A firm that runs indoor drift tracks rents out 1/10 scale radio-controlled cars for most of each day. Beginners hit the barriers, and worn or stripped steering puts more cars on the bench than anything else. The firm needs a low-profile digital steering servo that answers fast, keeps its centre and can have its gears replaced by a track mechanic.

The servo is screwed to two loose posts, which then bolt to the chassis. The posts have a 10 × 8 mm window at the foot for the lead. A spring saver in the linkage yields near the stall load. The tracks are dusty, at 5 to 35 °C; the cars are never run wet.

The maker builds model-car drives. It has turning, milling, gear cutting and assembly in house, and suppliers for castings, plastic and rubber mouldings, sheet parts, heat treatment, plating, circuit boards, motors and bearings.

| Need | Target or limit |
|---|---|
| Stall torque, 7.4 V | 1.23 N·m (6.25 kg on a 20 mm horn) |
| Repeated cornering torque | 0.4 N·m |
| Speed, 7.4 V | 1,017°/s |
| Steering angle | at least 55° each way |
| Free play at the output | at most 1° |
| Space between posts | 41.5 × 20.5 mm |
| Mounting screws | 48.5 × 10 mm pattern |
| Depth below mounting face | at most 19 mm |
| Total height with output | at most 34 mm |
| Mass | at most 65 g |
| Horn interface | 25-tooth, 5.9 mm spline; M3 screw |
| Supply | 6.0 to 7.4 V; three-pin JR plug, 4 A |
| Signal | 1520 µs centre, 333 Hz |
| Pull on the lead | 20 N |
| Gear change | hand tools, no soldering, 15 minutes |
| Volume and factory cost | 5,000 a year; €45 |

# The design

**1. A ratio between torque and speed**

The link load is 6.25 × 9.81 = 61 N, and on a 20 mm horn that is 1.23 N·m. I choose a bought 16 × 15 mm coreless brushed motor: 40,000 rpm at 7.4 V, 1.7 mN·m/A. A brushless motor would last longer, but needs six switches and rotor sensing; the €45 aim decides against it. A 20 mm long motor would raise the total height to 35.2 mm, over the limit.

The plug carries 4 A, so the controller limits the motor to 4.8 A. The supply then gives 4.8² × 1.23 Ω / 7.4 V = 3.8 A, and the motor gives 8.16 mN·m. With an estimated train efficiency of 0.76, torque needs a ratio of at least 1.23 / (0.00816 × 0.76) = 198. Speed allows at most 40,000 / 169.5 = 236. The train has 211:1.

**2. Four stages in a 20 mm width**

Three equal stages would need 5.95:1 each. A 9-tooth pinion of module 0.4 would then drive a wheel of about 21.4 mm pitch diameter, wider than the case. Four stages fit: 20/8, 43/10, 43/10 and 41/9. The largest wheel is 17.2 mm over its teeth.

The motor stands upright, so all shafts are parallel and every gear is a spur gear. A motor lying down would need a right-angle stage. The wheels overlap at different heights: the output wheel ends at 20.5 mm above the underside, wheel 3 runs from 20.8 to 22.3, and wheel 2 from 22.6 to 23.8.

**3. Teeth sized for stall**

The last mesh carries 1.23 / 0.0082 = 150 N tangentially, or 160 N along the pressure line. Over a 5.1 mm face, with a form factor of about 0.28, the root stress is 150 / (5.1 × 0.4 × 0.28) = 263 MPa. Acetal would fail at about a quarter of that. The wheels and compound pinions are therefore 16MnCr5, case hardened. The short pinion at wheel 3 is loaded harder: 150 × 1.8 / 6.45 = 42 N on a 1.5 mm face of module 0.3 gives 333 MPa, over a rim only 0.49 mm thick. Its strength isn't shown until that rim and fatigue are in the sum. The motor pinion carries only 8.16 / 1.2 = 6.8 N, so it is brass.

Each compound gear is a wheel pressed on its pinion. The pinion's own teeth, turned down at one end, key the wheel, so torque doesn't depend on the press. One short pinion serves two gears, turned over in one of them, which saves a part number.

**4. Pins that need the cover's help**

The gears run on 1.5 mm hardened needle rollers pressed into the case. On the long pin the last mesh acts 2.95 mm above the deck. On an unsupported pin that mesh alone would cause 160 × 2.95 / 0.331 = 1,430 MPa, and the mesh at wheel 3 adds to it. Sockets in the top cover therefore catch the free ends of all three pins. They help only after a pin has bent through its play, so the stress that remains is still to be calculated.

The sockets are 1.55 mm, so a 1.50 mm pin has 0.025 mm of play a side. Hole and socket may each be 0.0125 mm out of place, which uses exactly that play. The upper bearing and the deck's edge locate the cover; the pins don't.

**5. An output shaft that stays square**

Two 6 × 10 × 2.5 mm ball bearings carry the output, 7.1 mm apart between centres. The lower one sits inside the output wheel, on a hollow post. Below the wheel it would use 2.5 mm of the 3.8 mm of height in hand.

With the link force at the spline's tip, 6.45 mm above the upper bearing, and the mesh force in the worst direction for each bearing, the upper bearing sees 117 + 29 = 146 N and the lower 56 + 131 = 187 N. Such bearings are typically rated at about 215 N static. That is enough for a steady stall. Under shock a factor of 1.5 is usual, or 280 N, so the lower bearing needs a higher rating or the saver an earlier yield.

An O-ring above the upper bearing keeps dust out. It is squeezed from 0.80 to 0.70 mm.

**6. Angle sensing and travel**

The output turns a 5 kΩ potentiometer through the hollow post. A magnetic sensor wouldn't wear, but costs more. Ribs in an acetal coupling grip the sensor's flats, because play there would be dead band. The controller steers 62° each way. A hardened pin in the output wheel meets hard stops at 90°, inside the sensor's 220° range.

At 1,017°/s the output moves 3° between pulses at 333 Hz, so the controller must close its position loop faster than the pulses arrive.

**7. A shell that holds centres and sheds heat**

At 0.4 N·m the motor takes 0.4 / (211 × 0.76 × 0.0017) = 1.47 A and turns 1.47² × 1.15 = 2.5 W into heat, or 3.5 W with the winding at 125 °C. The shell is 6061-T6 aluminium, since moulded nylon conducts heat poorly. Three grooves, 1 mm wide and 0.5 mm deep, add about 30% to the middle case's side area.

Zinc castings would weigh 2.5 times as much: about 25 g of shell would become over 60 g. Aluminium castings would still need every seat milled, and three dies paid for at 5,000 a year. All three shell parts are milled from the solid.

The ears belong to the top cover but hang at 17.2 mm. Level with its 23 mm shoulder they would exceed the 19 mm depth.

**8. Board and lead**

The 0.8 mm board lies flat beside the motor, under the sensor. A PET film on the bottom cover insulates most of it; the sensor's solder joints lie beyond the film, where the board is 2.8 mm above the floor. Two wires run to the motor and three to the sensor; the sensor's lie in a 28 mm loop, so the board can hang beside the case during assembly.

The motor pinion is bonded to its motor, so with soldered motor wires a new pinion would take a soldering iron, which the brief rules out. The two wires therefore end in 1 mm contact pins, which push up into sockets in the board: motor, pinion and wires are one plug-in spare. The contacts are bought for 5 A, against the controller's 4.8 A. The film lies 0.4 mm below the pins, so they can't shake out of their 2.5 mm grip, and each wire is too short to reach the wrong socket.

The lead leaves low in the end wall, in line with the post's window. It is bonded into a rubber grommet whose 9.4 mm inner block is wider than the 5.2 mm notch, so that the wall takes a tug before the solder does.

**Making**

- Shell: milled, tumbled, anodised, with seats and threads plugged. Pin holes are cut in the same clamping as the post; their sockets in the same clamping as the bearing seat.
- Output gear: turned, milled, hobbed, case hardened, seats ground. The spline is cut from the end with a form tool, since a hob can't run out beside the wheel.
- Wheels: turned, broached, hobbed, case hardened. All the steel gears are nickel plated.
- Compound pinions: turned, hobbed, case hardened; stubs ground, wheels pressed on, then bores lapped to 1.515 mm.
- Motor pinion: turned, broached, hobbed.
- Coupling: injection moulded. Grommet: compression moulded. Insulator: die-cut.
- Control board: four layers, reflow soldered.
- Bought: motor, potentiometer, bearings, needle rollers, O-ring, screws, contact pins and sockets, lead with plug.

**Assembly and service**

1. Press in the three pins, with an anvil in the motor bore under the short ones.
2. Bond the pinion on the motor and solder the two wires, with their contact pins, to its tags; fit the motor from below with two screws.
3. Bond the lead into its grommet. Solder lead, contact sockets and sensor to the board.
4. Fit the sensor, then the board; push the motor's contact pins into their sockets.
5. Lay in the grommet and close the bottom cover with its film.
6. Fit the lower bearing, then the output gear with coupling and stop pin.
7. Fit gears 3, 1 and 2, greased, then the upper bearing and O-ring.
8. Lower the top cover; tighten four M2 × 18 screws from below; calibrate.

To change the steel gears, remove the servo and horn, take out the four screws and lift the top cover. Gear 2 comes off first. Motor and wiring stay in place. The same screws hold the bottom cover, so it must be kept on by hand.

To change the motor pinion, lift off gears 2 and 1 and take out the two motor screws. Take off the bottom cover, free the grommet and swing the lead aside. Hold the board up with a finger, pull out the two contact pins and draw the motor out downward. The spare motor comes with its pinion, wires and contact pins.

**Check against the brief**

| Target | Verdict |
|---|---|
| Stall torque | Cold: to be tested; 1.31 N·m calculated before seal drag. At 6.0 V the supply limit leaves about 1.19 N·m; at 7.4 V with the winding at 125 °C, about 1.13 N·m, a miss that calls for a motor of lower resistance at the same torque constant |
| 0.4 N·m cornering | To be tested; estimated winding rise 90 K, so 125 °C on a 35 °C track, against a 155 °C limit. The estimate must first be checked with the hot winding's 3.5 W |
| Speed | To be tested; 1,140°/s calculated before friction |
| Steering angle | Met: 62° each way |
| Free play | To be tested; estimated 0.7°, of which the last mesh gives 0.03 / 8.2 = 0.2° |
| Space between posts | Met: 41 × 20 mm body; the grommet stands 1.3 mm out, into the post's window |
| Screw pattern | Met: 48.5 × 10 mm |
| Depth; total height | Met: 17.2 mm; 30.2 mm |
| Mass | Met: 56 g |
| Horn interface | Met: 25 teeth, 5.9 mm, M3 |
| Supply | Plug: met. The controller's 3.9 A limit: to be tested |
| Signal | To be tested |
| Lead pull | To be tested |
| Gear change | No soldering: met; the steel gears lift out, and the bonded motor pinion is changed with its plug-in motor. 15 minutes: to be tested |
| Volume and cost | Not costed: prices and machining times must be added up before release. The brushed motor, potentiometer, shared pinion, bought pins and absence of casting dies serve them |

Weak spots still open:

- The short pins have only 1.2 mm of grip. If the pressure at stall proves too high for the aluminium, the carrier must be thicker.
- The cover's fit has no spare play at worst tolerances, so both parts need a measuring machine.
- The potentiometer and brushes wear; an endurance run must show their life.
- The case seams have no gaskets. Dust-tightness is untested, and seam seals aren't in the model yet.
- A shock that gets past the saver goes straight into the gears. The buyer must be asked for the saver's peak load, and the teeth, pins and lower bearing recalculated for it.

design.py (build123d, millimetres) builds the pieces and their assembly, and ends with product, the parts list, where each made piece names the folder of its shop programs. Its other words: bodies: what moves as one, the first standing still; joins: how the copies of a body hold; joints: a tree, each at 0 in the pose drawn; after: joints that move first; lifts_off: kept on by its weight, or free to be pulled out; loose: taken away before the rest moves; stops: copies that meet at the end of a range; couples: gears, screws, belts and cables; cables: drawn only; order: each copy with the way it comes from, and how far; show: about six seconds of the product at work; beside: lies by the product; yearly: how many are made in a year; spec: the ratings, loads, sizes and flows of such a product; turn: leaves its place by turning; drives: what moves each axis; tools: tool points with their payload; tolerances: datums, sizes and fits that matter, by piece. Part 1 of 2:

FILE: design.py
"""Low-profile digital steering servo: coreless motor, four spur stages, machined aluminium case."""
from math import acos, atan2, cos, degrees, dist, pi, radians, sin, tan
from typing import NamedTuple

from build123d import *


COVER_ON = False
COVER_ASIDE_X, COVER_ASIDE_TURN, COVER_LIFT, SCREWS_ASIDE_X, SCREWS_ASIDE_PITCH = -68, 90, 34, -89, 4.5

# Case; heights count from the underside
LENGTH, WIDTH, HEIGHT, CORNER_R = 41, 20, 26.3, 2
LOWER_SEAM, UPPER_SEAM, DECK = 4.4, 14.1, 15
EDGE, BEVEL = 0.2, 0.3  # edge breaks and lead-ins
RIM, SPIGOT_H, SPIGOT_PLAY = 0.8, 0.8, 0.03
DECK_PLAY = 0.035  # before anodising; the deck's edge and the upper bearing locate the top cover
COVER_ZONE = 0.025  # the pin holes, their sockets, and the sides of deck and rebate each lie in a zone so wide about their true place
SEAM_GAP = 0.1  # the covers' rims stand clear, so that the screws clamp the solid corners
GROOVES, GROOVE_PITCH, GROOVE_W, GROOVE_DEPTH = 3, 2, 1, 0.5
SCREW_X, SCREW_Y, SCREW_HOLE = 18.2, 7.7, 2.2
SCREW_D, SCREW_L, SCREW_PITCH, SCREW_HEAD_D, SMALL_HEAD_D, PAN_HEAD_H = 2, 18, 0.4, 3.5, 3.2, 1.3
COLUMN_R, CAVITY_R = 2.1, 1.6  # metal round the screws, and the cavities' corners

# Bottom cover
FLOOR, TRAY_WALL = 0.9, 1.4
RELIEF, RELIEF_H, RELIEF_R, RELIEF_WALL = 4.4, 1.4, 2.1, 0.8
NOTCH_W = 5.2
LUG_X, LUG_Y, LUG_R = 1, 7.3, 3  # two lugs and the corner blocks keep the board up on its ledges
FILM_L, FILM_W, FILM_T = 29, 14, 0.2

# Motor and its carrier
MOTOR_AT, MOTOR_D, MOTOR_FACE = (-11, 0), 16, 19.6
MOTOR_L, MOTOR_BORE, MOTOR_BOSS_D, MOTOR_BOSS_H, PILOT_D = 15, 16.1, 3.5, 0.6, 3.53
MOTOR_SHAFT_D, MOTOR_SHAFT_L, SHAFT_FLAT, BOND_PLAY = 1.2, 2.6, 0.1, 0.02  # the pinion slides on to the end of the flat and is bonded
VOLTS, MOTOR_OHMS, BRIDGE_OHMS, CURRENT_LIMIT = 7.4, 1.15, 0.08, 4.8  # the winding; the bridge with shunt and lead; the controller's limit in amperes
TAG_X, TAG_Y, TAG_W, TAG_H, TAG_T = 2.5, 5, 1.5, 2, 0.3  # solder tags
MOTOR_SCREW_R, MOTOR_SCREW_ANGLE, MOTOR_SCREW_HEAD, MOTOR_SCREW_L = 5, 60, 2.6, 3
SMALL_SCREW_D, SMALL_SCREW_PITCH, SMALL_SCREW_HOLE = 1.6, 0.35, 1.7
CARRIER_X, CARRIER_R, CARRIER_TOP = -10.5, 8.9, 20.6
CARRIER_FRONT, CARRIER_BACK, CARRIER_W = -18, -2.1, 17.1


class Gear(NamedTuple):
    module: float
    teeth: int
    shift: float = 0

    @property
    def tip(self):
        return self.module * (self.teeth + 2 + 2 * self.shift)

    @property
    def root(self):
        return self.module * (self.teeth - 2.5 + 2 * self.shift)


# Gear train: 20/8 x 43/10 x 43/10 x 41/9 = 211:1
MOTOR_PINION = Gear(0.3, 8, 0.35)
WHEEL_1 = Gear(0.3, 20)
SHORT_PINION, WHEEL_2, WHEEL_3 = Gear(0.3, 10, 0.4), Gear(0.3, 43), Gear(0.3, 43)
LONG_PINION, OUTPUT_WHEEL = Gear(0.4, 9, 0.35), Gear(0.4, 41)
PRESSURE_ANGLE, BACKLASH = 20, 0.015  # the backlash comes off each gear's teeth
MOTOR_PINION_L, THIN_FACE, WHEEL_3_FACE, SHORT_PINION_L, LONG_PINION_L = 1.5, 1.2, 1.5, 3, 7.3
SHORT_STUB_D, LONG_STUB_D, STUB_PRESS, STUB_LEAD = 3, 3.7, 0.015, 0.25  # the pinions' teeth, turned down, key the wheels
SHORT_KEY_BORE, LONG_KEY_BORE = 2.75, 3.25  # the wheels' keys end here, clear of the fillets that the hob leaves in the pinions' roots
PIN_D, SHORT_PIN_L, LONG_PIN_L, PIN_3_TOP = 1.5, 5, 11.8, 24.1  # needle rollers, never over their length
PIN_HOLE, PIN_SOCKET = 1.48, 1.55  # each pin is pressed into the case and stands free in its socket in the cover, which props it under load
PIN_SPARE, PIN_LEAD = 0.3, 0.1  # room over the pins' ends; lead-in of the pins and their holes
GEAR_BORE = 1.515  # lapped by hand once the gear is hardened and its wheel pressed on; it runs on its pin in grease
PAD_D, PAD_3_D, PAD_H, END_PLAY = 2.2, 2.8, 0.2, 0.1  # thrust pads round the pins, 0.2 clear of the next wheel's teeth
OUTPUT_AT, PIN_3_ANGLE, PIN_2_ANGLE = (10.7, 0), 179, 192.5

# Output shaft; the spline is the 25-tooth, 5.9 mm servo horn standard, with an M3 horn screw
SPLINE_TEETH, SPLINE_D, SPLINE_ROOT, SPLINE_TOP, SPLINE_CHAMFER = 25, 5.9, 5.3, 30.2, 0.4
SPLINE_LAND, SPLINE_GAP = 4.4, 2  # degrees across a tooth's tip and across a root
HORN_THREAD, HORN_THREAD_L, HORN_DRILL, HORN_DRILL_L = 3, 5.5, 2.5, 6.5
OUTPUT_FOOT, OUTPUT_FACE, HUB_D, HUB_FILLET = 15.4, 5.1, 6.5, 0.5
BEARING_BORE, BEARING_D, BEARING_W, UPPER_BEARING = 6, 10, 2.5, 22.5  # MR106
INNER_SHOULDER_D, OUTER_SHOULDER_D, SHOULDER_H = 7, 9, 0.2
JOURNAL_D, LOWER_SEAT_D, POST_D = 5.994, 10.005, 5.99  # g5, H6 and g6: the thin rings slide on by hand and keep their inner play
CAGE_D, BALL_TRACK_R, BALL_D, UNIT_PLAY, BEARING_EDGE = 8.4, 4.1, 1.2, 0.02, 0.15
RING_BORE, RING_CORD, RING_POCKET_D, RING_POCKET_TOP, SHAFT_HOLE = 5.8, 0.8, 7.4, 26, 6.2  # squeezed 12%, in a gland filled to 70%
STOP_R, STOP_ANGLE, STOP_GROOVE_W, STOP_GROOVE_TOP, TRAVEL = 6.5, 30, 2.1, 22.5, 90
STOP_HOLE, STOP_PIN_DEPTH = 1.55, 3.3  # a press would split the hardened rim, so the stop pin is bonded; the cover shuts it in

# Angle sensor and board
POT_D, POT_H, POT_TOP, POT_EAR, POT_EAR_T, POT_SCREW_Y, POT_SCREW_L = 9.6, 4.6, 13.6, 3.2, 0.8, 6.6, 4
POT_SHAFT_D, POT_SHAFT_HOLE, POT_SHAFT_DEPTH, POT_FLATS = 3, 3.4, 3.6, 1.6
POT_TAG_X, POT_TAG_PITCH, POT_TAG_L, POT_TAG_W = -5.6, 2, 2, 0.8
KEY_L, KEY_W, KEY_H, KEY_PRESS, SLOT_PLAY = 5, 3.6, 2.2, 0.08, 0.2
COUPLING_GAP = 0.4  # over the sensor shaft's shoulder, so that a push on the output goes into the lower bearing
RIB_R, RIB_CRUSH, RIB_LEAD, RIB_PITCH = 0.3, 0.045, 0.5, 1.7
CEILING, CAVITY_W, CAVITY_X, LEDGE_X, LEDGE = 11.5, 17, (-1.2, 17.8), (-2.2, 19), 4.5
BOARD_T, BOARD_PLAY = 0.8, 0.2
POWER_PAD_X, POWER_PAD_HOLE, LEAD_PAD_PITCH, MOTOR_PAD_Y, POT_PAD_X, POT_PAD_HOLE = 0.6, 1, 2.2, 5.4, 16.6, 0.7
LOOP_X, LOOP_Z = -0.6, 6.8  # the sensor's wires lie in a loop, 28 long, so that the board can be held beside the case
CONTACT_D, CONTACT_L, CONTACT_HEAD_D, CONTACT_HEAD_H = 1, 2.5, 1.6, 1.8  # pins on the motor's wires; the floor keeps them in their sockets
JACK_BORE, JACK_D, JACK_L, JACK_RIM_D, JACK_RIM, JACK_HOLE = 0.98, 1.7, 4, 2.3, 0.4, 1.8  # the sockets, soldered into the board from below
MOTOR_WIRE_BOW = 6.6  # the motor's wires bow out to here, so that their pins can be drawn

# Top cover; the ears have the standard servo pattern, 48.5 x 10
EAR_SPAN, EAR_TIP_W, EAR_FOOT, EAR_T, EAR_CORNER = 54, 18.6, 17.2, 2, 1
EAR_HOLE, EAR_PITCH_X, EAR_PITCH_Y, EAR_SLOT = 4.4, 48.5, 10, 2.6
SHOULDER, PLATEAU, PLATEAU_W, PLATEAU_FRONT, PLATEAU_CORNER = 23, 24.9, 18.2, -18.6, 1
PANEL_X, PANEL_W, PANEL_TOP, PANEL_CORNER = (-17.4, -1.8), 15.2, 25.4, 0.4
BOSS_D, BOSS_TOP, BOSS_BEVEL, CROWN_D = 15.6, 25.7, 0.5, 11.8
GEAR_ROOM_W, GEAR_ROOM_X, GEAR_ROOM_TOP, TIP_GAP = 18.1, (-19.55, 19.55), 20.9, 0.2
COVER_THREAD_TOP, COVER_DRILL, COVER_DRILL_TOP = 20.5, 1.6, 21.3

# Lead and grommet
CORE_D, LEAD_Z = 1.3, 2.35
MOTOR_WIRE_D, SENSOR_WIRE_D = 1, 0.6
LEAD_GRIP, NECK_SQUEEZE = 0.3, 0.3  # the grommet's slot is smaller than the lead, and its neck higher than the notch
ANCHOR_W, ANCHOR_T, ANCHOR_SINK = 9.4, 3.2, 0.3  # the grommet's inner block lies behind the wall, in a pocket of the floor
LEAD_SLACK = 2  # the lead bows aside between grommet and board
LEAD_RUN, LEAD_BEND, LEAD_TAIL = 21, 8, 4
FLANGE_W, FLANGE_H, FLANGE_T, FLANGE_R = 6, 3.1, 0.8, 0.6
NOSE_W, NOSE_H, NOSE_L, NOSE_R = 5.5, 2.9, 0.5, 1
PLUG_L, PLUG_W, PLUG_H, PLUG_PITCH, PLUG_KEY, PLUG_SOCKET = 14, 7.9, 2.6, 2.54, 0.5, 1  # JR receiver plug

UP = (Align.CENTER, Align.CENTER, Align.MIN)
DOWN = (Align.CENTER, Align.CENTER, Align.MAX)


def polar(radius, angle, about=(0, 0)):
    return (about[0] + radius * cos(radians(angle)), about[1] + radius * sin(radians(angle)))


def heading(a, b):
    return degrees(atan2(b[1] - a[1], b[0] - a[0]))


def centres(pinion, wheel):
    return pinion.module * ((pinion.teeth + wheel.teeth) / 2 + pinion.shift)


def third_corner(a, from_a, b, from_b):
    """The point at these distances from a and b, left of the line from a to b."""
    base = dist(a, b)
    return polar(from_a, heading(a, b) + degrees(acos((from_a**2 + base**2 - from_b**2) / (2 * from_a * base))), a)


def meshing_turn(wheel, wheel_at, wheel_turn, pinion, pinion_at):
    """The turn of a pinion at which its teeth lie in the wheel's gaps."""
    line = heading(wheel_at, pinion_at)
    return (line + 180 + ((line - wheel_turn) * wheel.teeth + 180) / pinion.teeth) % (360 / pinion.teeth)


PIN_3_AT = polar(centres(LONG_PINION, OUTPUT_WHEEL), PIN_3_ANGLE, OUTPUT_AT)
PIN_2_AT = polar(centres(SHORT_PINION, WHEEL_3), PIN_2_ANGLE, PIN_3_AT)
PIN_1_AT = third_corner(MOTOR_AT, centres(MOTOR_PINION, WHEEL_1), PIN_2_AT, centres(SHORT_PINION, WHEEL_2))
CORNERS = [(sx * SCREW_X, sy * SCREW_Y) for sx, sy in ((1, 1), (-1, 1), (-1, -1), (1, -1))]
MOTOR_SCREWS = [polar(MOTOR_SCREW_R, MOTOR_SCREW_ANGLE + turn, MOTOR_AT) for turn in (180, 0)]
LEAD_PADS = [(POWER_PAD_X, k * LEAD_PAD_PITCH) for k in (-1, 0, 1)]
MOTOR_PADS = [(POWER_PAD_X, side * MOTOR_PAD_Y) for side in (1, -1)]
POT_PADS = [(POT_PAD_X, k * POT_TAG_PITCH) for k in (-1, 0, 1)]
POT_SCREWS = [(OUTPUT_AT[0], side * POT_SCREW_Y) for side in (-1, 1)]
EAR_HOLES = [(sx * EAR_PITCH_X / 2, sy * EAR_PITCH_Y / 2) for sx in (-1, 1) for sy in (-1, 1)]
GROOVE_LEVELS = [(LOWER_SEAM + UPPER_SEAM - GROOVE_W) / 2 + (k - (GROOVES - 1) / 2) * GROOVE_PITCH for k in range(GROOVES)]
CASE_FOOT = LOWER_SEAM - SPIGOT_H
TRAY_TOP, COVER_FOOT = LOWER_SEAM - SEAM_GAP, UPPER_SEAM + SEAM_GAP
GEAR_FOOT = CARRIER_TOP + PAD_H
GEAR_TOP = GEAR_FOOT + SHORT_PINION_L
GEAR_3_TOP = DECK + LONG_PINION_L
PIN_3_FOOT = PIN_3_TOP - LONG_PIN_L
SOCKET_TOP, SOCKET_3_TOP = MOTOR_FACE + SHORT_PIN_L + PIN_SPARE, PIN_3_TOP + PIN_SPARE
POST_TOP = OUTPUT_FOOT + BEARING_W - END_PLAY
SEAT_FLOOR = UPPER_BEARING + BEARING_W + END_PLAY
KEY_FOOT = BEARING_W + SHOULDER_H
COUPLING_H = KEY_H - COUPLING_GAP


# Outlines

def teeth(gear, tip=None):
    """Involute teeth, one of them on +X, cut off at the diameter tip."""
    pitch_r, root_r, tip_r = gear.module * gear.teeth / 2, gear.root / 2, (tip or gear.tip) / 2
    pressure = radians(PRESSURE_ANGLE)
    base_r = pitch_r * cos(pressure)
    thickness = gear.module * (pi / 2 + 2 * gear.shift * tan(pressure)) - BACKLASH

    def half_angle(r):
        roll = acos(min(base_r / r, 1))
        return degrees(thickness / (2 * pitch_r) + tan(pressure) - pressure - tan(roll) + roll)

    foot_r = max(root_r, base_r)
    with BuildSketch(mode=Mode.PRIVATE) as tooth:
        with BuildLine():
            for side in (-1, 1):
                flank = [polar(r, side * half_angle(r)) for r in (foot_r, (foot_r + tip_r) / 2, tip_r)]
                ThreePointArc(*flank)
                Line((0, 0), flank[0])
            CenterArc((0, 0), tip_r, -half_angle(tip_r), 2 * half_angle(tip_r))
        make_face()
    with BuildSketch(mode=Mode.PRIVATE) as sketch:
        Circle(root_r)
        with PolarLocations(0, gear.teeth):
            add(tooth.sketch)
    return sketch.sketch


def key_hole_outline(pinion, stub, bore):
    """A wheel's hole: it presses on the tips of the pinion's turned-down teeth, and its keys stand between their flanks."""
    with BuildSketch(mode=Mode.PRIVATE) as sketch:
        add(teeth(pinion, stub - STUB_PRESS))
        Circle(bore / 2)
    return sketch.sketch


def spline_points():
    step = 360 / SPLINE_TEETH
    tooth = [(SPLINE_ROOT, (SPLINE_GAP - step) / 2), (SPLINE_D, -SPLINE_LAND / 2), (SPLINE_D, SPLINE_LAND / 2), (SPLINE_ROOT, (step - SPLINE_GAP) / 2)]
    return [polar(diameter / 2, k * step + angle) for k in range(SPLINE_TEETH) for diameter, angle in tooth]


def case_outline(inset=0):
    with BuildSketch(mode=Mode.PRIVATE) as sketch:
        RectangleRounded(LENGTH - 2 * inset, WIDTH - 2 * inset, CORNER_R - inset)
    return sketch.sketch


def cavity_outline(span, inset=0):
    """A cavity from x to x that leaves the screws' columns standing."""
    with BuildSketch(mode=Mode.PRIVATE) as sketch:
        with Locations((sum(span) / 2, 0)):
            Rectangle(span[1] - span[0] - 2 * inset, CAVITY_W - 2 * inset)
        with Locations(*CORNERS):
            Circle(COLUMN_R + inset, mode=Mode.SUBTRACT)
        fillet(sketch.vertices(), CAVITY_R - inset)
    return sketch.sketch


def relief_outlines(more=0):
    with BuildSketch(mode=Mode.PRIVATE) as sketch:
        with GridLocations(LENGTH, WIDTH, 2, 2):
            RectangleRounded(2 * (RELIEF + more), 2 * (RELIEF + more), RELIEF_R)
    return sketch.sketch


def tray_outline():
    with BuildSketch(mode=Mode.PRIVATE) as sketch:
        Rectangle(LENGTH - 2 * TRAY_WALL, WIDTH - 2 * TRAY_WALL)
        add(relief_outlines(RELIEF_WALL), mode=Mode.SUBTRACT)
        walls = sketch.vertices().group_by(lambda v: abs(v.X))[-1] + sketch.vertices().group_by(lambda v: abs(v.Y))[-1]
        fillet(walls, CAVITY_R)
        with Locations(*[(LUG_X, side * (LUG_Y + LUG_R)) for side in (-1, 1)]):
            Circle(LUG_R, mode=Mode.SUBTRACT)
        fillet(sketch.vertices().filter_by_position(Axis.X, LUG_X - LUG_R, LUG_X + LUG_R), CAVITY_R)
    return sketch.sketch


def anchor_outline():
    with BuildSketch(mode=Mode.PRIVATE) as sketch:
        with Locations((TRAY_WALL + (ANCHOR_T - LENGTH) / 2, 0)):
            SlotOverall(ANCHOR_W, ANCHOR_T, rotation=90)
    return sketch.sketch


def film_outline():
    with BuildSketch(mode=Mode.PRIVATE) as sketch:
        RectangleRounded(FILM_L, FILM_W, CAVITY_R)
    return sketch.sketch


def carrier_outline():
    with BuildSketch(mode=Mode.PRIVATE) as sketch:
        with Locations((CARRIER_X, 0)):
            Circle(CARRIER_R)
        with Locations(((CARRIER_FRONT + CARRIER_BACK) / 2, 0)):
            Rectangle(CARRIER_BACK - CARRIER_FRONT, CARRIER_W, mode=Mode.INTERSECT)
    return sketch.sketch


def ear_outline():
    """The ears run flush out of the cover's sides, and narrow toward their tips."""
    with BuildSketch(mode=Mode.PRIVATE) as sketch:
        end = [(LENGTH / 2, -WIDTH / 2), (EAR_SPAN / 2, -EAR_TIP_W / 2), (EAR_SPAN / 2, EAR_TIP_W / 2), (LENGTH / 2, WIDTH / 2)]
        Polygon(*end, *[(-x, -y) for x, y in end], align=None)
        fillet(sketch.vertices().group_by(lambda v: abs(v.X))[-1], EAR_CORNER)
    return sketch.sketch


def ear_slot_outlines():
    """Each opens a mounting hole to the ear's tip."""
    with BuildSketch(mode=Mode.PRIVATE) as sketch:
        with GridLocations(EAR_SPAN, EAR_PITCH_Y, 2, 2):
            SlotOverall(EAR_SPAN - EAR_PITCH_X + EAR_SLOT, EAR_SLOT)
    return sketch.sketch


def plateau_outline():
    with BuildSketch(mode=Mode.PRIVATE) as sketch:
        with BuildLine():
            ends = [(OUTPUT_AT[0], side * PLATEAU_W / 2) for side in (1, -1)]
            FilletPolyline(ends[0], (PLATEAU_FRONT, PLATEAU_W / 2), (PLATEAU_FRONT, -PLATEAU_W / 2), ends[1], radius=PLATEAU_CORNER)
            CenterArc(OUTPUT_AT, PLATEAU_W / 2, -90, 180)
        make_face()
    return sketch.sketch


def panel_outline():
    with BuildSketch(mode=Mode.PRIVATE) as sketch:
        with Locations((sum(PANEL_X) / 2, 0)):
            RectangleRounded(PANEL_X[1] - PANEL_X[0], PANEL_W, PANEL_CORNER)
    return sketch.sketch


def gear_room_outline():
    with BuildSketch(mode=Mode.PRIVATE) as sketch:
        with Locations((sum(GEAR_ROOM_X) / 2, 0)):
            SlotOverall(GEAR_ROOM_X[1] - GEAR_ROOM_X[0], GEAR_ROOM_W)
    return sketch.sketch


def stop_groove_outline():
    """The arc in which the stop pin runs; its ends are the stops."""
    sweep = TRAVEL - degrees((STOP_GROOVE_W - PIN_D) / 2 / STOP_R)
    with BuildSketch(mode=Mode.PRIVATE) as sketch:
        with BuildLine(mode=Mode.PRIVATE):
            path = CenterArc(OUTPUT_AT, STOP_R, STOP_ANGLE - sweep, 2 * sweep)
        SlotArc(path, STOP_GROOVE_W)
    return sketch.sketch


def key_outline(play=0):
    with BuildSketch(mode=Mode.PRIVATE) as sketch:
        SlotOverall(KEY_L - play, KEY_W - play)
    return sketch.sketch


def blade_outline(play=0):
    with BuildSketch(mode=Mode.PRIVATE) as sketch:
        Circle((POT_SHAFT_D + play) / 2)
        Rectangle(2 * POT_SHAFT_D, POT_FLATS + play, mode=Mode.INTERSECT)
    return sketch.sketch


def flatted_outline(play=0):
    """The end of the motor's shaft, with its flat toward +X."""
    with BuildSketch(mode=Mode.PRIVATE) as sketch:
        Circle((MOTOR_SHAFT_D + play) / 2)
        with Locations((-SHAFT_FLAT, 0)):
            Rectangle(MOTOR_SHAFT_D + play, 2 * MOTOR_SHAFT_D, mode=Mode.INTERSECT)
    return sketch.sketch


def lead_slot_outline():
    with BuildSketch(mode=Mode.PRIVATE) as sketch:
        SlotOverall(3 * CORE_D - LEAD_GRIP, CORE_D - LEAD_GRIP)
    return sketch.sketch


def board_outline():
    return cavity_outline(LEDGE_X, BOARD_PLAY)


def level(z):
    return Plane.XY.offset(z)


def rim_at(part, z):
    """The outer edges of the faces that lie at a height."""
    faces = part.faces().filter_by(Plane.XY).filter_by_position(Axis.Z, z - 0.01, z + 0.01)
    return [edge for face in faces for edge in face.outer_wire().edges()]


def round_edges(part, z, diameter):
    """The circular edges of a diameter at a height."""
    circles = part.edges().filter_by(GeomType.CIRCLE).filter_by_position(Axis.Z, z - 0.01, z + 0.01)
    return circles.filter_by(lambda edge: abs(2 * edge.radius - diameter) < 0.005)


# Case

def make_bottom_cover():
    with BuildPart() as cover:
        extrude(case_outline(), TRAY_TOP)
        chamfer(rim_at(cover, TRAY_TOP), EDGE)
        extrude(relief_outlines(), RELIEF_H, mode=Mode.SUBTRACT)
        # Tray, and the rebate that takes the middle case
        with BuildSketch(level(FLOOR)):
            add(tray_outline())
        extrude(amount=LOWER_SEAM, mode=Mode.SUBTRACT)
        with BuildSketch(level(CASE_FOOT)):
            add(case_outline(RIM - SPIGOT_PLAY))
        extrude(amount=LOWER_SEAM, mode=Mode.SUBTRACT)
        with Locations((-LENGTH / 2, 0, FLOOR)):
            Box(4 * TRAY_WALL, NOTCH_W, LOWER_SEAM, align=UP, mode=Mode.SUBTRACT)
        with BuildSketch(level(FLOOR)):
            add(anchor_outline())
        extrude(amount=-ANCHOR_SINK, mode=Mode.SUBTRACT)
        with Locations(*CORNERS):
            Hole(SCREW_HOLE / 2)
    return cover.part


def make_middle_case():
    with BuildPart() as case:
        with BuildSketch(level(LOWER_SEAM)):
            add(case_outline())
        extrude(amount=UPPER_SEAM - LOWER_SEAM)
        chamfer(rim_at(case, LOWER_SEAM) + rim_at(case, UPPER_SEAM), EDGE)
        # Cooling grooves
        with BuildSketch(*map(level, GROOVE_LEVELS)):
            add(case_outline(-GROOVE_DEPTH))
            add(case_outline(GROOVE_DEPTH), mode=Mode.SUBTRACT)
        extrude(amount=GROOVE_W, mode=Mode.SUBTRACT)
        # Spigots for both covers; the upper one is the gear deck
        with BuildSketch(level(CASE_FOOT)):
            add(case_outline(RIM))
        extrude(amount=DECK - CASE_FOOT)
        chamfer(rim_at(case, CASE_FOOT), EDGE)
        chamfer(rim_at(case, DECK), BEVEL)
        # Motor carrier; the bore breaks out through its front flat
        with BuildSketch(level(DECK)):
            add(carrier_outline())
        extrude(amount=CARRIER_TOP - DECK)
        with Locations((*MOTOR_AT, MOTOR_FACE)):
            Cylinder(MOTOR_BORE / 2, MOTOR_FACE, align=DOWN, mode=Mode.SUBTRACT)
        chamfer(round_edges(case, CASE_FOOT, MOTOR_BORE), EDGE)
        with Locations((*MOTOR_AT, CARRIER_TOP)):
            Hole(PILOT_D / 2)
        with Locations(*[(*at, CARRIER_TOP) for at in MOTOR_SCREWS]):
            CounterSinkHole(SMALL_SCREW_HOLE / 2, MOTOR_SCREW_HEAD / 2, counter_sink_angle=90)
        # Thrust pads and holes for the gear pins
        with Locations((*PIN_1_AT, CARRIER_TOP), (*PIN_2_AT, CARRIER_TOP)):
            Cylinder(PAD_D / 2, PAD_H, align=UP)
        with Locations((*PIN_1_AT, MOTOR_FACE), (*PIN_2_AT, MOTOR_FACE), (*PIN_3_AT, PIN_3_FOOT)):
            Cylinder(PIN_HOLE / 2, LONG_PIN_L, align=UP, mode=Mode.SUBTRACT)
        chamfer(round_edges(case, GEAR_FOOT, PIN_HOLE) + round_edges(case, DECK, PIN_HOLE), PIN_LEAD)
        # Hollow post for the lower bearing
        with Locations((*OUTPUT_AT, DECK)):
            Cylinder(INNER_SHOULDER_D / 2, OUTPUT_FOOT - DECK, align=UP)
            Cylinder(POST_D / 2, POST_TOP - DECK, align=UP)
        chamfer(round_edges(case, POST_TOP, POST_D), BEVEL)
        with Locations((*OUTPUT_AT, POST_TOP)):
            Hole(POT_SHAFT_HOLE / 2)
        # Room for the board and the sensor
        extrude(cavity_outline(CAVITY_X), CEILING, mode=Mode.SUBTRACT)
        extrude(cavity_outline(LEDGE_X), LEDGE, mode=Mode.SUBTRACT)
        with Locations(OUTPUT_AT):
            Cylinder((POT_D + END_PLAY) / 2, POT_TOP + END_PLAY, align=UP, mode=Mode.SUBTRACT)
        with Locations(*[(*at, DECK) for at in POT_SCREWS]):
            Hole(SMALL_SCREW_D / 2, DECK - CEILING)
        # Gap in the lower spigot for the grommet
        with Locations((-LENGTH / 2, 0, LOWER_SEAM)):
            Box(4 * TRAY_WALL, NOTCH_W, SPIGOT_H, align=DOWN, mode=Mode.SUBTRACT)
        with Locations(*[(*at, DECK) for at in CORNERS]):
            Hole(SCREW_HOLE / 2)
    return case.part


def make_top_cover():
    with BuildPart() as cover:
        with BuildSketch(level(COVER_FOOT)):
            add(case_outline())
        extrude(amount=SHOULDER - COVER_FOOT)
        chamfer(rim_at(cover, COVER_FOOT) + rim_at(cover, SHOULDER), EDGE)
        with BuildSketch(level(EAR_FOOT)):
            add(ear_outline())
            with Locations(*EAR_HOLES):
                Circle(EAR_HOLE / 2, mode=Mode.SUBTRACT)
            add(ear_slot_outlines(), mode=Mode.SUBTRACT)
        extrude(amount=EAR_T)
        # Bevelled plateau, name panel and the stepped boss round the shaft; the bevels are left black
        with BuildSketch(level(SHOULDER)):
            add(plateau_outline())
        extrude(amount=PLATEAU - SHOULDER)
        chamfer(rim_at(cover, PLATEAU), BEVEL)
        with BuildSketch(level(PLATEAU)):
            add(panel_outline())
        extrude(amount=PANEL_TOP - PLATEAU)
        with Locations((*OUTPUT_AT, PLATEAU)):
            Cylinder(BOSS_D / 2, BOSS_TOP - PLATEAU, align=UP)
            Cylinder(CROWN_D / 2, HEIGHT - PLATEAU, align=UP)
        chamfer(rim_at(cover, BOSS_TOP), BOSS_BEVEL)
        chamfer(rim_at(cover, HEIGHT), BEVEL)
        # Rebate for the deck, and the gear room
        extrude(case_outline(RIM - DECK_PLAY), DECK, mode=Mode.SUBTRACT)
        extrude(gear_room_outline(), GEAR_ROOM_TOP, mode=Mode.SUBTRACT)
        # A pocket with a thrust pad for each compound gear, and a hole for its pin
        for wheel, at, top in ((WHEEL_3, PIN_3_AT, GEAR_3_TOP), (WHEEL_2, PIN_2_AT, GEAR_TOP), (WHEEL_1, PIN_1_AT, GEAR_TOP)):
            with Locations(at):
                Cylinder(wheel.tip / 2 + TIP_GAP, top + END_PLAY, align=UP, mode=Mode.SUBTRACT)
        with BuildSketch():
            with Locations(PIN_3_AT):
                Circle(WHEEL_3.tip / 2 + TIP_GAP)
                Circle(PAD_3_D / 2, mode=Mode.SUBTRACT)
        extrude(amount=GEAR_3_TOP + END_PLAY + PAD_H, mode=Mode.SUBTRACT)
        with BuildSketch():
            for wheel, at in ((WHEEL_2, PIN_2_AT), (WHEEL_1, PIN_1_AT)):
                with Locations(at):
                    Circle(wheel.tip / 2 + TIP_GAP)
            with Locations(PIN_1_AT, PIN_2_AT):
                Circle(PAD_D / 2, mode=Mode.SUBTRACT)
        extrude(amount=GEAR_TOP + END_PLAY + PAD_H, mode=Mode.SUBTRACT)
        for at, top in ((PIN_1_AT, SOCKET_TOP), (PIN_2_AT, SOCKET_TOP), (PIN_3_AT, SOCKET_3_TOP)):
            with Locations(at):
                Cylinder(PIN_SOCKET / 2, top, align=UP, mode=Mode.SUBTRACT)
        # Pin 3 enters before the deck has squared the cover, so its socket has the larger lead-in
        chamfer(round_edges(cover, GEAR_3_TOP + END_PLAY, PIN_SOCKET), EDGE)
        chamfer(round_edges(cover, GEAR_TOP + END_PLAY, PIN_SOCKET), PIN_LEAD)
        # Stop groove, and bearing seat and O-ring pocket with their lead-ins
        extrude(stop_groove_outline(), STOP_GROOVE_TOP, mode=Mode.SUBTRACT)
        with Locations(OUTPUT_AT):
            Cylinder(BEARING_D / 2, SEAT_FLOOR, align=UP, mode=Mode.SUBTRACT)
            Cylinder(RING_POCKET_D / 2, RING_POCKET_TOP, align=UP, mode=Mode.SUBTRACT)
            Cylinder(SHAFT_HOLE / 2, HEIGHT, align=UP, mode=Mode.SUBTRACT)
        with Locations((*OUTPUT_AT, GEAR_ROOM_TOP)):
            Cone(BEARING_D / 2 + BEVEL, BEARING_D / 2, BEVEL, align=UP, mode=Mode.SUBTRACT)
        chamfer(round_edges(cover, SEAT_FLOOR, RING_POCKET_D), EDGE)
        # Blind M2 holes for the case screws
        with Locations(*CORNERS):
            Cylinder(SCREW_D / 2, COVER_THREAD_TOP, align=UP, mode=Mode.SUBTRACT)
            Cylinder(COVER_DRILL / 2, COVER_DRILL_TOP, align=UP, mode=Mode.SUBTRACT)
    return cover.part


# Gears

def make_output_gear():
    shoulder, top = UPPER_BEARING - OUTPUT_FOOT, SPLINE_TOP - OUTPUT_FOOT
    journal_top = RING_POCKET_TOP - OUTPUT_FOOT
    with BuildPart() as gear:
        with BuildSketch(level(journal_top)):
            Polygon(*spline_points(), align=None)
        extrude(amount=top - journal_top)
        with BuildSketch(Plane.XZ):
            Polygon((SPLINE_D / 2 - SPLINE_CHAMFER, top), (SPLINE_D / 2 + EDGE, top - SPLINE_CHAMFER - EDGE), (SPLINE_D / 2 + EDGE, top), align=None)
        revolve(axis=Axis.Z, mode=Mode.SUBTRACT)
        Cylinder(JOURNAL_D / 2, journal_top, align=UP)
        Cylinder(HUB_D / 2, shoulder, align=UP)
        extrude(teeth(OUTPUT_WHEEL), OUTPUT_FACE)
        fillet(round_edges(gear, OUTPUT_FACE, HUB_D), HUB_FILLET)
        with Locations((0, 0, top)):
            CounterSinkHole(HORN_THREAD / 2, HORN_THREAD / 2 + EDGE, HORN_THREAD_L, counter_sink_angle=90)
            Hole(HORN_DRILL / 2, HORN_DRILL_L)
        # Seat of the lower bearing, keyed pocket for the coupling and hole for the stop pin
        Cylinder(LOWER_SEAT_D / 2, BEARING_W, align=UP, mode=Mode.SUBTRACT)
        chamfer(round_edges(gear, 0, LOWER_SEAT_D), BEVEL)
        Cylinder(OUTER_SHOULDER_D / 2, KEY_FOOT, align=UP, mode=Mode.SUBTRACT)
        extrude(key_outline(), KEY_FOOT + KEY_H, mode=Mode.SUBTRACT)
        with Locations((*polar(STOP_R, STOP_ANGLE), OUTPUT_FACE)):
            CounterSinkHole(STOP_HOLE / 2, STOP_HOLE / 2 + PIN_LEAD, STOP_PIN_DEPTH, counter_sink_angle=90)
    return gear.part


def keyed_wheel(gear, face, pinion, stub, bore):
    """A wheel with a broached hole that takes the turned-down teeth of its pinion, which enter from +Z."""
    with BuildPart() as wheel:
        extrude(teeth(gear), face)
        extrude(key_hole_outline(pinion, stub, bore), face, mode=Mode.SUBTRACT)
        with Locations((0, 0, face)):
            CounterSinkHole(PIN_D / 2, stub / 2 + PIN_LEAD, counter_sink_angle=90)
    return wheel.part


def stub_pinion(gear, length, stub, stub_length):
    """A pinion whose teeth are turned down at the upper end."""
    with BuildPart() as pinion:
        extrude(teeth(gear), length)
        with BuildSketch(Plane.XZ):
            Polygon((stub / 2, length - stub_length), (gear.tip, length - stub_length), (gear.tip, length + STUB_LEAD),
                    (stub / 2 - 2 * STUB_LEAD, length + STUB_LEAD), (stub / 2, length - STUB_LEAD), align=None)
        revolve(axis=Axis.Z, mode=Mode.SUBTRACT)
        Hole(GEAR_BORE / 2)
        chamfer(round_edges(pinion, 0, GEAR_BORE) + round_edges(pinion, length, GEAR_BORE), PIN_LEAD)
    return pinion.part


def make_wheel_1():
    return keyed_wheel(WHEEL_1, THIN_FACE, SHORT_PINION, SHORT_STUB_D, SHORT_KEY_BORE)


def make_wheel_2():
    return keyed_wheel(WHEEL_2, THIN_FACE, SHORT_PINION, SHORT_STUB_D, SHORT_KEY_BORE)


def make_wheel_3():
    return keyed_wheel(WHEEL_3, WHEEL_3_FACE, LONG_PINION, LONG_STUB_D, LONG_KEY_BORE)


def make_short_pinion():
    return stub_pinion(SHORT_PINION, SHORT_PINION_L, SHORT_STUB_D, THIN_FACE)


def make_long_pinion():
    return stub_pinion(LONG_PINION, LONG_PINION_L, LONG_STUB_D, WHEEL_3_FACE)


def make_motor_pinion():
    """The shaft enters from +Z."""
    with BuildPart() as pinion:
        extrude(teeth(MOTOR_PINION), MOTOR_PINION_L)
        extrude(flatted_outline(BOND_PLAY), MOTOR_PINION_L, mode=Mode.SUBTRACT)
        with Locations((0, 0, MOTOR_PINION_L)):
            CounterSinkHole(MOTOR_SHAFT_D / 2 - SHAFT_FLAT, MOTOR_SHAFT_D / 2 + PIN_LEAD, counter_sink_angle=90)
    return pinion.part


# Small made pieces

def make_sensor_coupling():
    """Pressed to the floor of the gear's keyed pocket, clear of the sensor shaft's shoulder; four ribs grip that shaft's flats without play."""
    with BuildPart() as coupling:
        extrude(key_outline(-KEY_PRESS), COUPLING_H)
        chamfer(rim_at(coupling, COUPLING_H), EDGE)
        extrude(blade_outline(SLOT_PLAY), COUPLING_H, mode=Mode.SUBTRACT)
        with GridLocations(RIB_PITCH, POT_FLATS + 2 * (RIB_R - RIB_CRUSH), 2, 2):
            Cone(RIB_R / 3, RIB_R, RIB_LEAD, align=UP)
            with Locations((0, 0, RIB_LEAD)):
                Cylinder(RIB_R, COUPLING_H - RIB_LEAD, align=UP)
    return coupling.part


def make_grommet():
    """Its axis is Z, pointing out of the case; z = 0 is the outside of the wall."""
    with BuildPart() as grommet:
        with BuildSketch():
            RectangleRounded(FLANGE_W, FLANGE_H, FLANGE_R)
        extrude(amount=FLANGE_T)
        with BuildSketch(level(FLANGE_T)):
            RectangleRounded(NOSE_W, NOSE_H, NOSE_R)
        extrude(amount=NOSE_L)
        fillet(rim_at(grommet, FLANGE_T + NOSE_L), EDGE)
        # Neck in the wall's notch, and the block behind the wall that anchors the lead
        with Locations((0, FLOOR - LEAD_Z, 0)):
            Box(NOTCH_W, LOWER_SEAM - FLOOR + NECK_SQUEEZE, TRAY_WALL, align=(Align.CENTER, Align.MIN, Align.MAX))
        with BuildSketch(Plane.XZ.offset(LEAD_Z - CASE_FOOT)):
            with Locations((0, -TRAY_WALL - ANCHOR_T / 2)):
                SlotOverall(ANCHOR_W, ANCHOR_T)
        extrude(amount=CASE_FOOT - FLOOR + ANCHOR_SINK)
        extrude(lead_slot_outline(), TRAY_WALL + ANCHOR_T, both=True, mode=Mode.SUBTRACT)
    return grommet.part


def make_insulator():
    with BuildPart() as film:
        extrude(film_outline(), FILM_T)
    return film.part


def make_control_board():
    with BuildPart() as board:
        extrude(board_outline(), BOARD_T)
        with Locations(*POT_PADS):
            Hole(POT_PAD_HOLE / 2)
        with Locations(*LEAD_PADS):
            Hole(POWER_PAD_HOLE / 2)
        with Locations(*MOTOR_PADS):
            Hole(JACK_HOLE / 2)
    return board.part


# Bought pieces

def make_motor():
    """z = 0 is the mounting face."""
    with BuildPart() as motor:
        Cylinder(MOTOR_D / 2, MOTOR_L, align=DOWN)
        chamfer(motor.edges().filter_by(GeomType.CIRCLE), EDGE)
        Cylinder(MOTOR_BOSS_D / 2, MOTOR_BOSS_H, align=UP)
        with Locations((0, 0, -MOTOR_L)):
            Cylinder(MOTOR_BOSS_D / 2, MOTOR_BOSS_H, align=DOWN)
        with Locations((TAG_X, -TAG_Y, -MOTOR_L), (TAG_X, TAG_Y, -MOTOR_L)):
            Box(TAG_T, TAG_W, TAG_H, align=DOWN)
        with Locations((0, 0, MOTOR_BOSS_H)):
            Hole(MOTOR_SHAFT_D / 2 + UNIT_PLAY, MOTOR_L + MOTOR_BOSS_H)
        with PolarLocations(MOTOR_SCREW_R, 2, MOTOR_SCREW_ANGLE):
            Hole(SMALL_SCREW_D / 2, MOTOR_SCREW_L)
    return motor.part


def make_motor_rotor():
    with BuildPart() as rotor:
        with BuildSketch(level(MOTOR_SHAFT_L - MOTOR_PINION_L)):
            add(flatted_outline())
        extrude(amount=MOTOR_PINION_L)
        with Locations((0, 0, END_PLAY - MOTOR_L)):
            Cylinder(MOTOR_SHAFT_D / 2, MOTOR_L - END_PLAY + MOTOR_SHAFT_L - MOTOR_PINION_L + PIN_LEAD, align=UP)
    return rotor.part


def make_potentiometer():
    """z = 0 is the face of its ears."""
    with BuildPart() as pot:
        with Locations((0, 0, POT_TOP - CEILING)):
            Cylinder(POT_D / 2, POT_H, align=DOWN)
        with BuildSketch():
            SlotCenterToCenter(2 * POT_SCREW_Y, POT_EAR, rotation=90)
            with GridLocations(0, 2 * POT_SCREW_Y, 1, 2):
                Circle(SMALL_SCREW_HOLE / 2, mode=Mode.SUBTRACT)
        extrude(amount=-POT_EAR_T)
        with Locations((POT_TAG_X, 0, -POT_EAR_T)):
            with GridLocations(0, POT_TAG_PITCH, 1, 3):
                Box(POT_TAG_L, POT_TAG_W, TAG_T, align=(Align.MIN, Align.CENTER, Align.MAX))
        with Locations((0, 0, POT_TOP - CEILING)):
            Hole(POT_SHAFT_D / 2 + UNIT_PLAY, POT_SHAFT_DEPTH)
    return pot.part


def make_potentiometer_shaft():
    foot, neck = POT_TOP - CEILING - POT_SHAFT_DEPTH + END_PLAY, OUTPUT_FOOT + KEY_FOOT - CEILING
    with BuildPart() as shaft:
        with Locations((0, 0, foot)):
            Cylinder(POT_SHAFT_D / 2, neck - foot, align=UP)
        with BuildSketch(level(neck)):
            add(blade_outline())
        extrude(amount=KEY_H - EDGE)
    return shaft.part


def make_bearing_inner():
    """Inner ring, with the balls in their cage."""
    with BuildPart() as ring:
        Cylinder(INNER_SHOULDER_D / 2, BEARING_W, align=UP)
        with Locations((0, 0, EDGE)):
            Cylinder(CAGE_D / 2, BEARING_W - 2 * EDGE, align=UP)
        with Locations((0, 0, BEARING_W / 2)):
            Torus(BALL_TRACK_R, BALL_D / 2)
        Hole(BEARING_BORE / 2)
    return ring.part


def make_bearing_outer():
    with BuildPart() as ring:
        Cylinder(BEARING_D / 2, BEARING_W, align=UP)
        chamfer(ring.edges().filter_by(GeomType.CIRCLE), BEARING_EDGE)
        Hole(OUTER_SHOULDER_D / 2)
        with Locations((0, 0, BEARING_W / 2)):
            Torus(BALL_TRACK_R, BALL_D / 2 + UNIT_PLAY, mode=Mode.SUBTRACT)
    return ring.part


def make_shaft_ring():
    """As stretched on the journal."""
    with BuildPart() as ring:
        Torus((JOURNAL_D + RING_CORD) / 2, RING_CORD / 2)
    return ring.part


def needle(length):
    with BuildPart() as pin:
        Cylinder(PIN_D / 2, length, align=UP)
        fillet(pin.edges().filter_by(GeomType.CIRCLE), PIN_LEAD)
    return pin.part


def make_short_pin():
    return needle(SHORT_PIN_L)


def make_long_pin():
    return needle(LONG_PIN_L)


def make_stop_pin():
    return needle(SHORT_PIN_L)


def cross_recess(size):
    with BuildSketch(mode=Mode.PRIVATE) as sketch:
        Rectangle(size, size / 4)
        Rectangle(size / 4, size)
    return sketch.sketch


def pan_screw(diameter, length, head_d):
    with BuildPart() as screw:
        Cylinder(head_d / 2, PAN_HEAD_H, align=UP)
        fillet(rim_at(screw, PAN_HEAD_H), PAN_HEAD_H / 2)
        Cylinder(diameter / 2, length, align=DOWN)
        chamfer(rim_at(screw, -length), EDGE)
        with BuildSketch(level(PAN_HEAD_H)):
            add(cross_recess(diameter))
        extrude(amount=-PAN_HEAD_H / 2, mode=Mode.SUBTRACT)
    return screw.part


def make_case_screw():
    return pan_screw(SCREW_D, SCREW_L, SCREW_HEAD_D)


def make_sensor_screw():
    return pan_screw(SMALL_SCREW_D, POT_SCREW_L, SMALL_HEAD_D)


def make_motor_screw():
    with BuildPart() as screw:
        Cone(SMALL_SCREW_D / 2, MOTOR_SCREW_HEAD / 2, (MOTOR_SCREW_HEAD - SMALL_SCREW_D) / 2, align=DOWN)
        Cylinder(SMALL_SCREW_D / 2, MOTOR_SCREW_L, align=DOWN)
        extrude(cross_recess(SMALL_SCREW_D), -SMALL_SCREW_D / 4, mode=Mode.SUBTRACT)
    return screw.part


def make_contact_socket():
    """z = 0 is its mouth."""
    with BuildPart() as jack:
        Cylinder(JACK_RIM_D / 2, JACK_RIM, align=UP)
        Cylinder(JACK_D / 2, JACK_L, align=UP)
        Hole(JACK_BORE / 2)
    return jack.part


def make_contact_pin():
    """z = 0 is the top of its head, to which the wire is soldered."""
    with BuildPart() as contact:
        Cylinder(CONTACT_D / 2, CONTACT_L, align=UP)
        chamfer(rim_at(contact, CONTACT_L), PIN_LEAD)
        Cylinder(CONTACT_HEAD_D / 2, CONTACT_HEAD_H, align=DOWN)
    return contact.part


def make_plug():
    with BuildPart() as plug:
        Box(PLUG_L, PLUG_W, PLUG_H, align=(Align.MAX, Align.CENTER, Align.MIN))
        chamfer(plug.edges().filter_by(Axis.X).group_by(Axis.Z)[-1], PLUG_KEY)
        with BuildSketch(Plane.YZ.offset(-PLUG_L)):
            with Locations((0, PLUG_H / 2)):
                with GridLocations(PLUG_PITCH, 0, 3, 1):
                    Rectangle(PLUG_SOCKET, PLUG_SOCKET)
        extrude(amount=PLUG_L / 2, mode=Mode.SUBTRACT)
    return plug.part


# Where the pieces stand

TURN_3 = meshing_turn(OUTPUT_WHEEL, OUTPUT_AT, 0, LONG_PINION, PIN_3_AT)
TURN_2 = meshing_turn(WHEEL_3, PIN_3_AT, TURN_3, SHORT_PINION, PIN_2_AT)
TURN_1 = meshing_turn(WHEEL_2, PIN_2_AT, TURN_2, SHORT_PINION, PIN_1_AT)
TURN_0 = meshing_turn(WHEEL_1, PIN_1_AT, TURN_1, MOTOR_PINION, MOTOR_AT)
FLIP = Rot(180, 0, 0)
WALL_X = -LENGTH / 2
BEND_AT = (WALL_X - LEAD_RUN, LEAD_BEND)
PLUG_AT = (BEND_AT[0] - LEAD_BEND, BEND_AT[1] + LEAD_TAIL)
BOARD_FOOT = LEDGE - BOARD_T
CONTACT_FOOT = BOARD_FOOT - JACK_RIM


def on(axis, z, turn=0):
    return Location((*axis, z), (0, 0, turn))

if COVER_ON:
    COVER_PLACE = Location()
    SCREW_PLACES = [on(at, RELIEF_H) * FLIP for at in CORNERS]
else:
    COVER_PLACE = on((COVER_ASIDE_X, 0), -COVER_FOOT, COVER_ASIDE_TURN)
    SCREW_LEAN = atan2((SCREW_HEAD_D - SCREW_D) / 2, SCREW_L - EDGE)
    SCREW_PLACES = [place * on((SCREWS_ASIDE_X, 0), SCREW_HEAD_D / 2 * cos(SCREW_LEAN)) * Rot(90 - degrees(SCREW_LEAN), 0, 0)
                    for place in GridLocations(SCREWS_ASIDE_PITCH, 0, len(CORNERS), 1)]


if __name__ == "__main__":
    short_pinion, short_pin = make_short_pinion(), make_short_pin()
    inner_ring, outer_ring = make_bearing_inner(), make_bearing_outer()
    case_screw, motor_screw, sensor_screw = make_case_screw(), make_motor_screw(), make_sensor_screw()
    contact_socket, contact_pin = make_contact_socket(), make_contact_pin()
    assembly = Compound(children=[
        Location() * make_middle_case(),  # Middle case-1
        Location() * make_bottom_cover(),  # Bottom cover-1
        COVER_PLACE * make_top_cover(),  # Top cover-1
        *[place * case_screw for place in SCREW_PLACES],  # Case screw
        on(MOTOR_AT, MOTOR_FACE) * make_motor(),  # Motor-1
        on(MOTOR_AT, MOTOR_FACE, TURN_0) * make_motor_rotor(),  # Motor rotor-1
        *[on(at, CARRIER_TOP) * motor_screw for at in MOTOR_SCREWS],  # Motor screw
        on(MOTOR_AT, MOTOR_FACE + MOTOR_SHAFT_L, TURN_0) * FLIP * make_motor_pinion(),  # Motor pinion-1
        *[on(at, MOTOR_FACE) * short_pin for at in (PIN_1_AT, PIN_2_AT)],  # Short pin
        on(PIN_3_AT, PIN_3_FOOT) * make_long_pin(),  # Long pin-1
        on(PIN_1_AT, GEAR_FOOT, TURN_1) * make_wheel_1(),  # Wheel 1-1
        on(PIN_1_AT, GEAR_TOP, TURN_1) * FLIP * short_pinion,  # Short pinion-1
        on(PIN_2_AT, GEAR_TOP, TURN_2) * FLIP * make_wheel_2(),  # Wheel 2-1
        on(PIN_2_AT, GEAR_FOOT, TURN_2) * short_pinion,  # Short pinion-2
        on(PIN_3_AT, GEAR_3_TOP, TURN_3) * FLIP * make_wheel_3(),  # Wheel 3-1
        on(PIN_3_AT, DECK, TURN_3) * make_long_pinion(),  # Long pinion-1
        on(OUTPUT_AT, OUTPUT_FOOT) * make_output_gear(),  # Output gear-1
        on(polar(STOP_R, STOP_ANGLE, OUTPUT_AT), OUTPUT_FOOT + OUTPUT_FACE - STOP_PIN_DEPTH) * make_stop_pin(),  # Stop pin-1
        *[on(OUTPUT_AT, z) * inner_ring for z in (OUTPUT_FOOT, UPPER_BEARING)],  # Bearing inner ring
        *[on(OUTPUT_AT, z) * outer_ring for z in (OUTPUT_FOOT, UPPER_BEARING)],  # Bearing outer ring
        on(OUTPUT_AT, UPPER_BEARING + BEARING_W + RING_CORD / 2) * make_shaft_ring(),  # Shaft ring-1
        on(OUTPUT_AT, OUTPUT_FOOT + KEY_FOOT + COUPLING_GAP) * make_sensor_coupling(),  # Sensor coupling-1
        on(OUTPUT_AT, CEILING) * make_potentiometer(),  # Potentiometer-1
        on(OUTPUT_AT, CEILING) * make_potentiometer_shaft(),  # Potentiometer shaft-1
        *[on(at, CEILING - POT_EAR_T) * FLIP * sensor_screw for at in POT_SCREWS],  # Sensor screw
        Location((0, 0, BOARD_FOOT)) * make_control_board(),  # Control board-1
        *[on(at, CONTACT_FOOT) * contact_socket for at in MOTOR_PADS],  # Contact socket
        *[on(at, CONTACT_FOOT) * contact_pin for at in MOTOR_PADS],  # Contact pin
        Location((0, 0, FLOOR)) * make_insulator(),  # Insulator-1
        Plane((WALL_X, 0, LEAD_Z), (0, -1, 0), (-1, 0, 0)).location * make_grommet(),  # Grommet-1
        on(PLUG_AT, 0, -90) * make_plug(),  # Plug-1
    ])

ALUMINIUM = {"material": "aluminium 6061-T6", "finish": "black anodised"}
STEEL = {"material": "case-hardening steel 16MnCr5", "finish": "stainless steel"}
NEEDLE = {"material": "bearing steel 100Cr6", "finish": "steel"}
MOTOR = f"coreless motor 16 x 15, shaft 1.2 with flat, {VOLTS} V, 40000 rpm, {MOTOR_OHMS} ohm, 1.7 mN m/A, winding 155 C"
SENSOR = "servo potentiometer 5k linear, conductive plastic, 220 deg, flatted 3 mm shaft"
BEARING = "ball bearing MR106 6 x 10 x 2.5"
ACROSS = [1, 0, 0]
CASE_SCREWS = [f"Case screw-{k + 1}" for k in range(len(CORNERS))]
STEER, STALL_TORQUE = 62, 1.23  # degrees for pulses of 800 to 2200 microseconds; N m at 7.4 V


def if_open(*entries):
    return [] if COVER_ON else list(entries)


def moves(*steps):
    return [{"move": {joint: to}, "seconds": seconds} for joint, to, seconds in steps]


def thread(diameter, pitch, start, end, male=False):
    return {"male": male, "d": diameter, "pitch": pitch, "from": list(start), "to": list(end)}


def hinge(name, at):
    return {"name": name, "type": "hinge", "on": "case", "moves": name, "at": [*at, GEAR_FOOT], "axis": [0, 0, 1]}


def stage(follows, drive, pinion, wheel, between):
    return {"follows": follows, "drive": drive, "ratio": -wheel.teeth / pinion.teeth, "between": between}


def cover_fit(seat_d, seat_z, inset, hole_heights):
    """Tolerances of either piece at the top cover's joint. The datums are the deck's plane, the seat of an output bearing and a long side of the spigot."""
    sides = [[sx * (LENGTH / 2 - inset), sy * (WIDTH / 2 - inset), COVER_FOOT + EDGE] for sx, sy in ((0, -1), (0, 1), (-1, 0), (1, 0))]
    return {"general": "ISO 2768-mK",
            "datums": [[SCREW_X - COLUMN_R, SCREW_Y, DECK], [*polar(seat_d / 2, 0, OUTPUT_AT), seat_z], sides[0]],
            "features": [*({"at": [*at, z], "size": "H7", "position": COVER_ZONE} for at, z in zip((PIN_1_AT, PIN_2_AT, PIN_3_AT), hole_heights)),
                         *({"at": side, "place": COVER_ZONE / 2} for side in sides)]}


def from_above(*copies, travel=20):
    return {"put": list(copies), "from": [0, 0, 1], "travel": travel}


def from_below(*copies, travel=20):
    return {"put": list(copies), "from": [0, 0, -1], "travel": travel}


def wire(diameter, colour, *points):
    """Each point is a place, with the wire's direction there."""
    return {"d": diameter, "finish": f"{colour} plastic", "through": [["case", list(at), list(way)] for at, way in points]}


def lead_core(k):
    return wire(CORE_D, "black",
                ((PLUG_AT[0] + k * PLUG_PITCH, PLUG_AT[1], PLUG_H / 2), (0, -1, 0)),
                ((*polar(LEAD_BEND - k * CORE_D, 225, BEND_AT), (LEAD_Z + PLUG_H / 2) / 2), (1, -1, 0)),
                ((BEND_AT[0], k * CORE_D, LEAD_Z), ACROSS),
                ((WALL_X - FLANGE_T - NOSE_L, k * CORE_D, LEAD_Z), ACROSS),
                ((WALL_X + TRAY_WALL + ANCHOR_T, k * CORE_D, LEAD_Z), ACROSS),
                ((MOTOR_AT[0] + TAG_X, k * CORE_D + LEAD_SLACK, LEAD_Z), ACROSS),
                ((POWER_PAD_X, k * LEAD_PAD_PITCH, BOARD_FOOT - CORE_D / 2), ACROSS))


def motor_wire(side, colour):
    tag = (MOTOR_AT[0] + TAG_X, side * TAG_Y, MOTOR_FACE - MOTOR_L - TAG_H + TAG_T)
    return wire(MOTOR_WIRE_D, colour,
                (tag, ACROSS),
                ((sum((tag[0], POWER_PAD_X)) / 2, side * MOTOR_WIRE_BOW, FLOOR + MOTOR_WIRE_D), ACROSS),
                ((POWER_PAD_X - CONTACT_HEAD_D / 2, side * MOTOR_PAD_Y, CONTACT_FOOT - CONTACT_HEAD_H / 2), ACROSS))


def sensor_wire(k, colour):
    y, tag_z = k * POT_TAG_PITCH, CEILING - POT_EAR_T - TAG_T / 2
    bend = (tag_z - LOOP_Z) / 2
    return wire(SENSOR_WIRE_D, colour,
                ((OUTPUT_AT[0] + POT_TAG_X, y, tag_z), (-1, 0, 0)),
                ((LOOP_X + bend, y, tag_z), (-1, 0, 0)),
                ((LOOP_X, y, LOOP_Z + bend), (0, 0, -1)),
                ((LOOP_X + bend, y, LOOP_Z), ACROSS),
                ((POT_PAD_X - (LOOP_Z - LEDGE), y, LOOP_Z), ACROSS),
                ((POT_PAD_X, y, LEDGE), (0, 0, -1)))


product = {
    "name": "Low-profile digital steering servo",
    "yearly": 5000,
    "pieces": {
        "Middle case": {"folder": "middle_case", **ALUMINIUM},
        "Bottom cover": {"folder": "bottom_cover", **ALUMINIUM},
        "Top cover": {"folder": "top_cover", **ALUMINIUM},
        "Output gear": {"folder": "output_gear", **STEEL},
        "Wheel 1": {"folder": "wheel_1", **STEEL},
        "Wheel 2": {"folder": "wheel_2", **STEEL},
        "Wheel 3": {"folder": "wheel_3", **STEEL},
        "Short pinion": {"folder": "short_pinion", **STEEL},
        "Long pinion": {"folder": "long_pinion", **STEEL},
        "Motor pinion": {"folder": "motor_pinion", "material": "brass C360", "finish": "brass"},
        "Sensor coupling": {"folder": "sensor_coupling", "material": "acetal (POM)", "finish": "white plastic"},
        "Grommet": {"folder": "grommet", "material": "rubber NBR", "finish": "black rubber"},
        "Insulator": {"folder": "insulator", "material": "PET", "finish": "white plastic"},
        "Control board": {"folder": "control_board", "material": "FR4", "finish": "green plastic"},
        "Motor": {"bought": MOTOR, "material": "steel", "finish": "nickel", "grams": 13,
                  "threads": [thread(SMALL_SCREW_D, SMALL_SCREW_PITCH, (*at, 0), (*at, -MOTOR_SCREW_L)) for at in (polar(side * MOTOR_SCREW_R, MOTOR_SCREW_ANGLE) for side in (-1, 1))]},
        "Motor rotor": {"bought": MOTOR, "material": "steel", "finish": "steel", "grams": 0.15},  # the shaft only; the winding's mass is with the can
        "Potentiometer": {"bought": SENSOR, "material": "PBT-GF30", "finish": "black plastic", "grams": 0.8},
        "Potentiometer shaft": {"bought": SENSOR, "material": "PBT-GF30", "finish": "black plastic", "grams": 0.1},
        "Bearing inner ring": {"bought": BEARING, "material": "bearing steel 100Cr6", "finish": "chrome", "grams": 0.3},
        "Bearing outer ring": {"bought": BEARING, "material": "bearing steel 100Cr6", "finish": "chrome", "grams": 0.3},
        "Shaft ring": {"bought": f"ORING {RING_BORE}x{RING_CORD}", "material": "rubber NBR", "finish": "black rubber"},
        **{name: {"bought": f"hardened ground needle roller {PIN_D} x {length}, grade G2, length h13", **NEEDLE}
           for name, length in (("Short pin", SHORT_PIN_L), ("Long pin", LONG_PIN_L), ("Stop pin", SHORT_PIN_L))},
        "Case screw": {"bought": f"pan head screw M2 x {SCREW_L}, cross recess, JIS B 1111", "material": "steel", "finish": "blackened steel",
                       "threads": [thread(SCREW_D, SCREW_PITCH, (0, 0, 0), (0, 0, -SCREW_L), male=True)]},
        "Sensor screw": {"bought": f"ISO7045 M1.6x{POT_SCREW_L}"},
        "Motor screw": {"bought": "small-head countersunk screw M1.6 x 3, cross recess, yellow zinc", "material": "steel", "finish": "brass",
                        "threads": [thread(SMALL_SCREW_D, SMALL_SCREW_PITCH, (0, 0, (SMALL_SCREW_D - MOTOR_SCREW_HEAD) / 2), (0, 0, -MOTOR_SCREW_L), male=True)]},
        "Contact socket": {"bought": f"turned contact socket for {CONTACT_D} mm pin, solder mount, 5 A", "material": "brass C360", "finish": "brass"},
        "Contact pin": {"bought": f"turned contact pin {CONTACT_D} x {CONTACT_L}, solder head, 5 A", "material": "brass C360", "finish": "brass"},
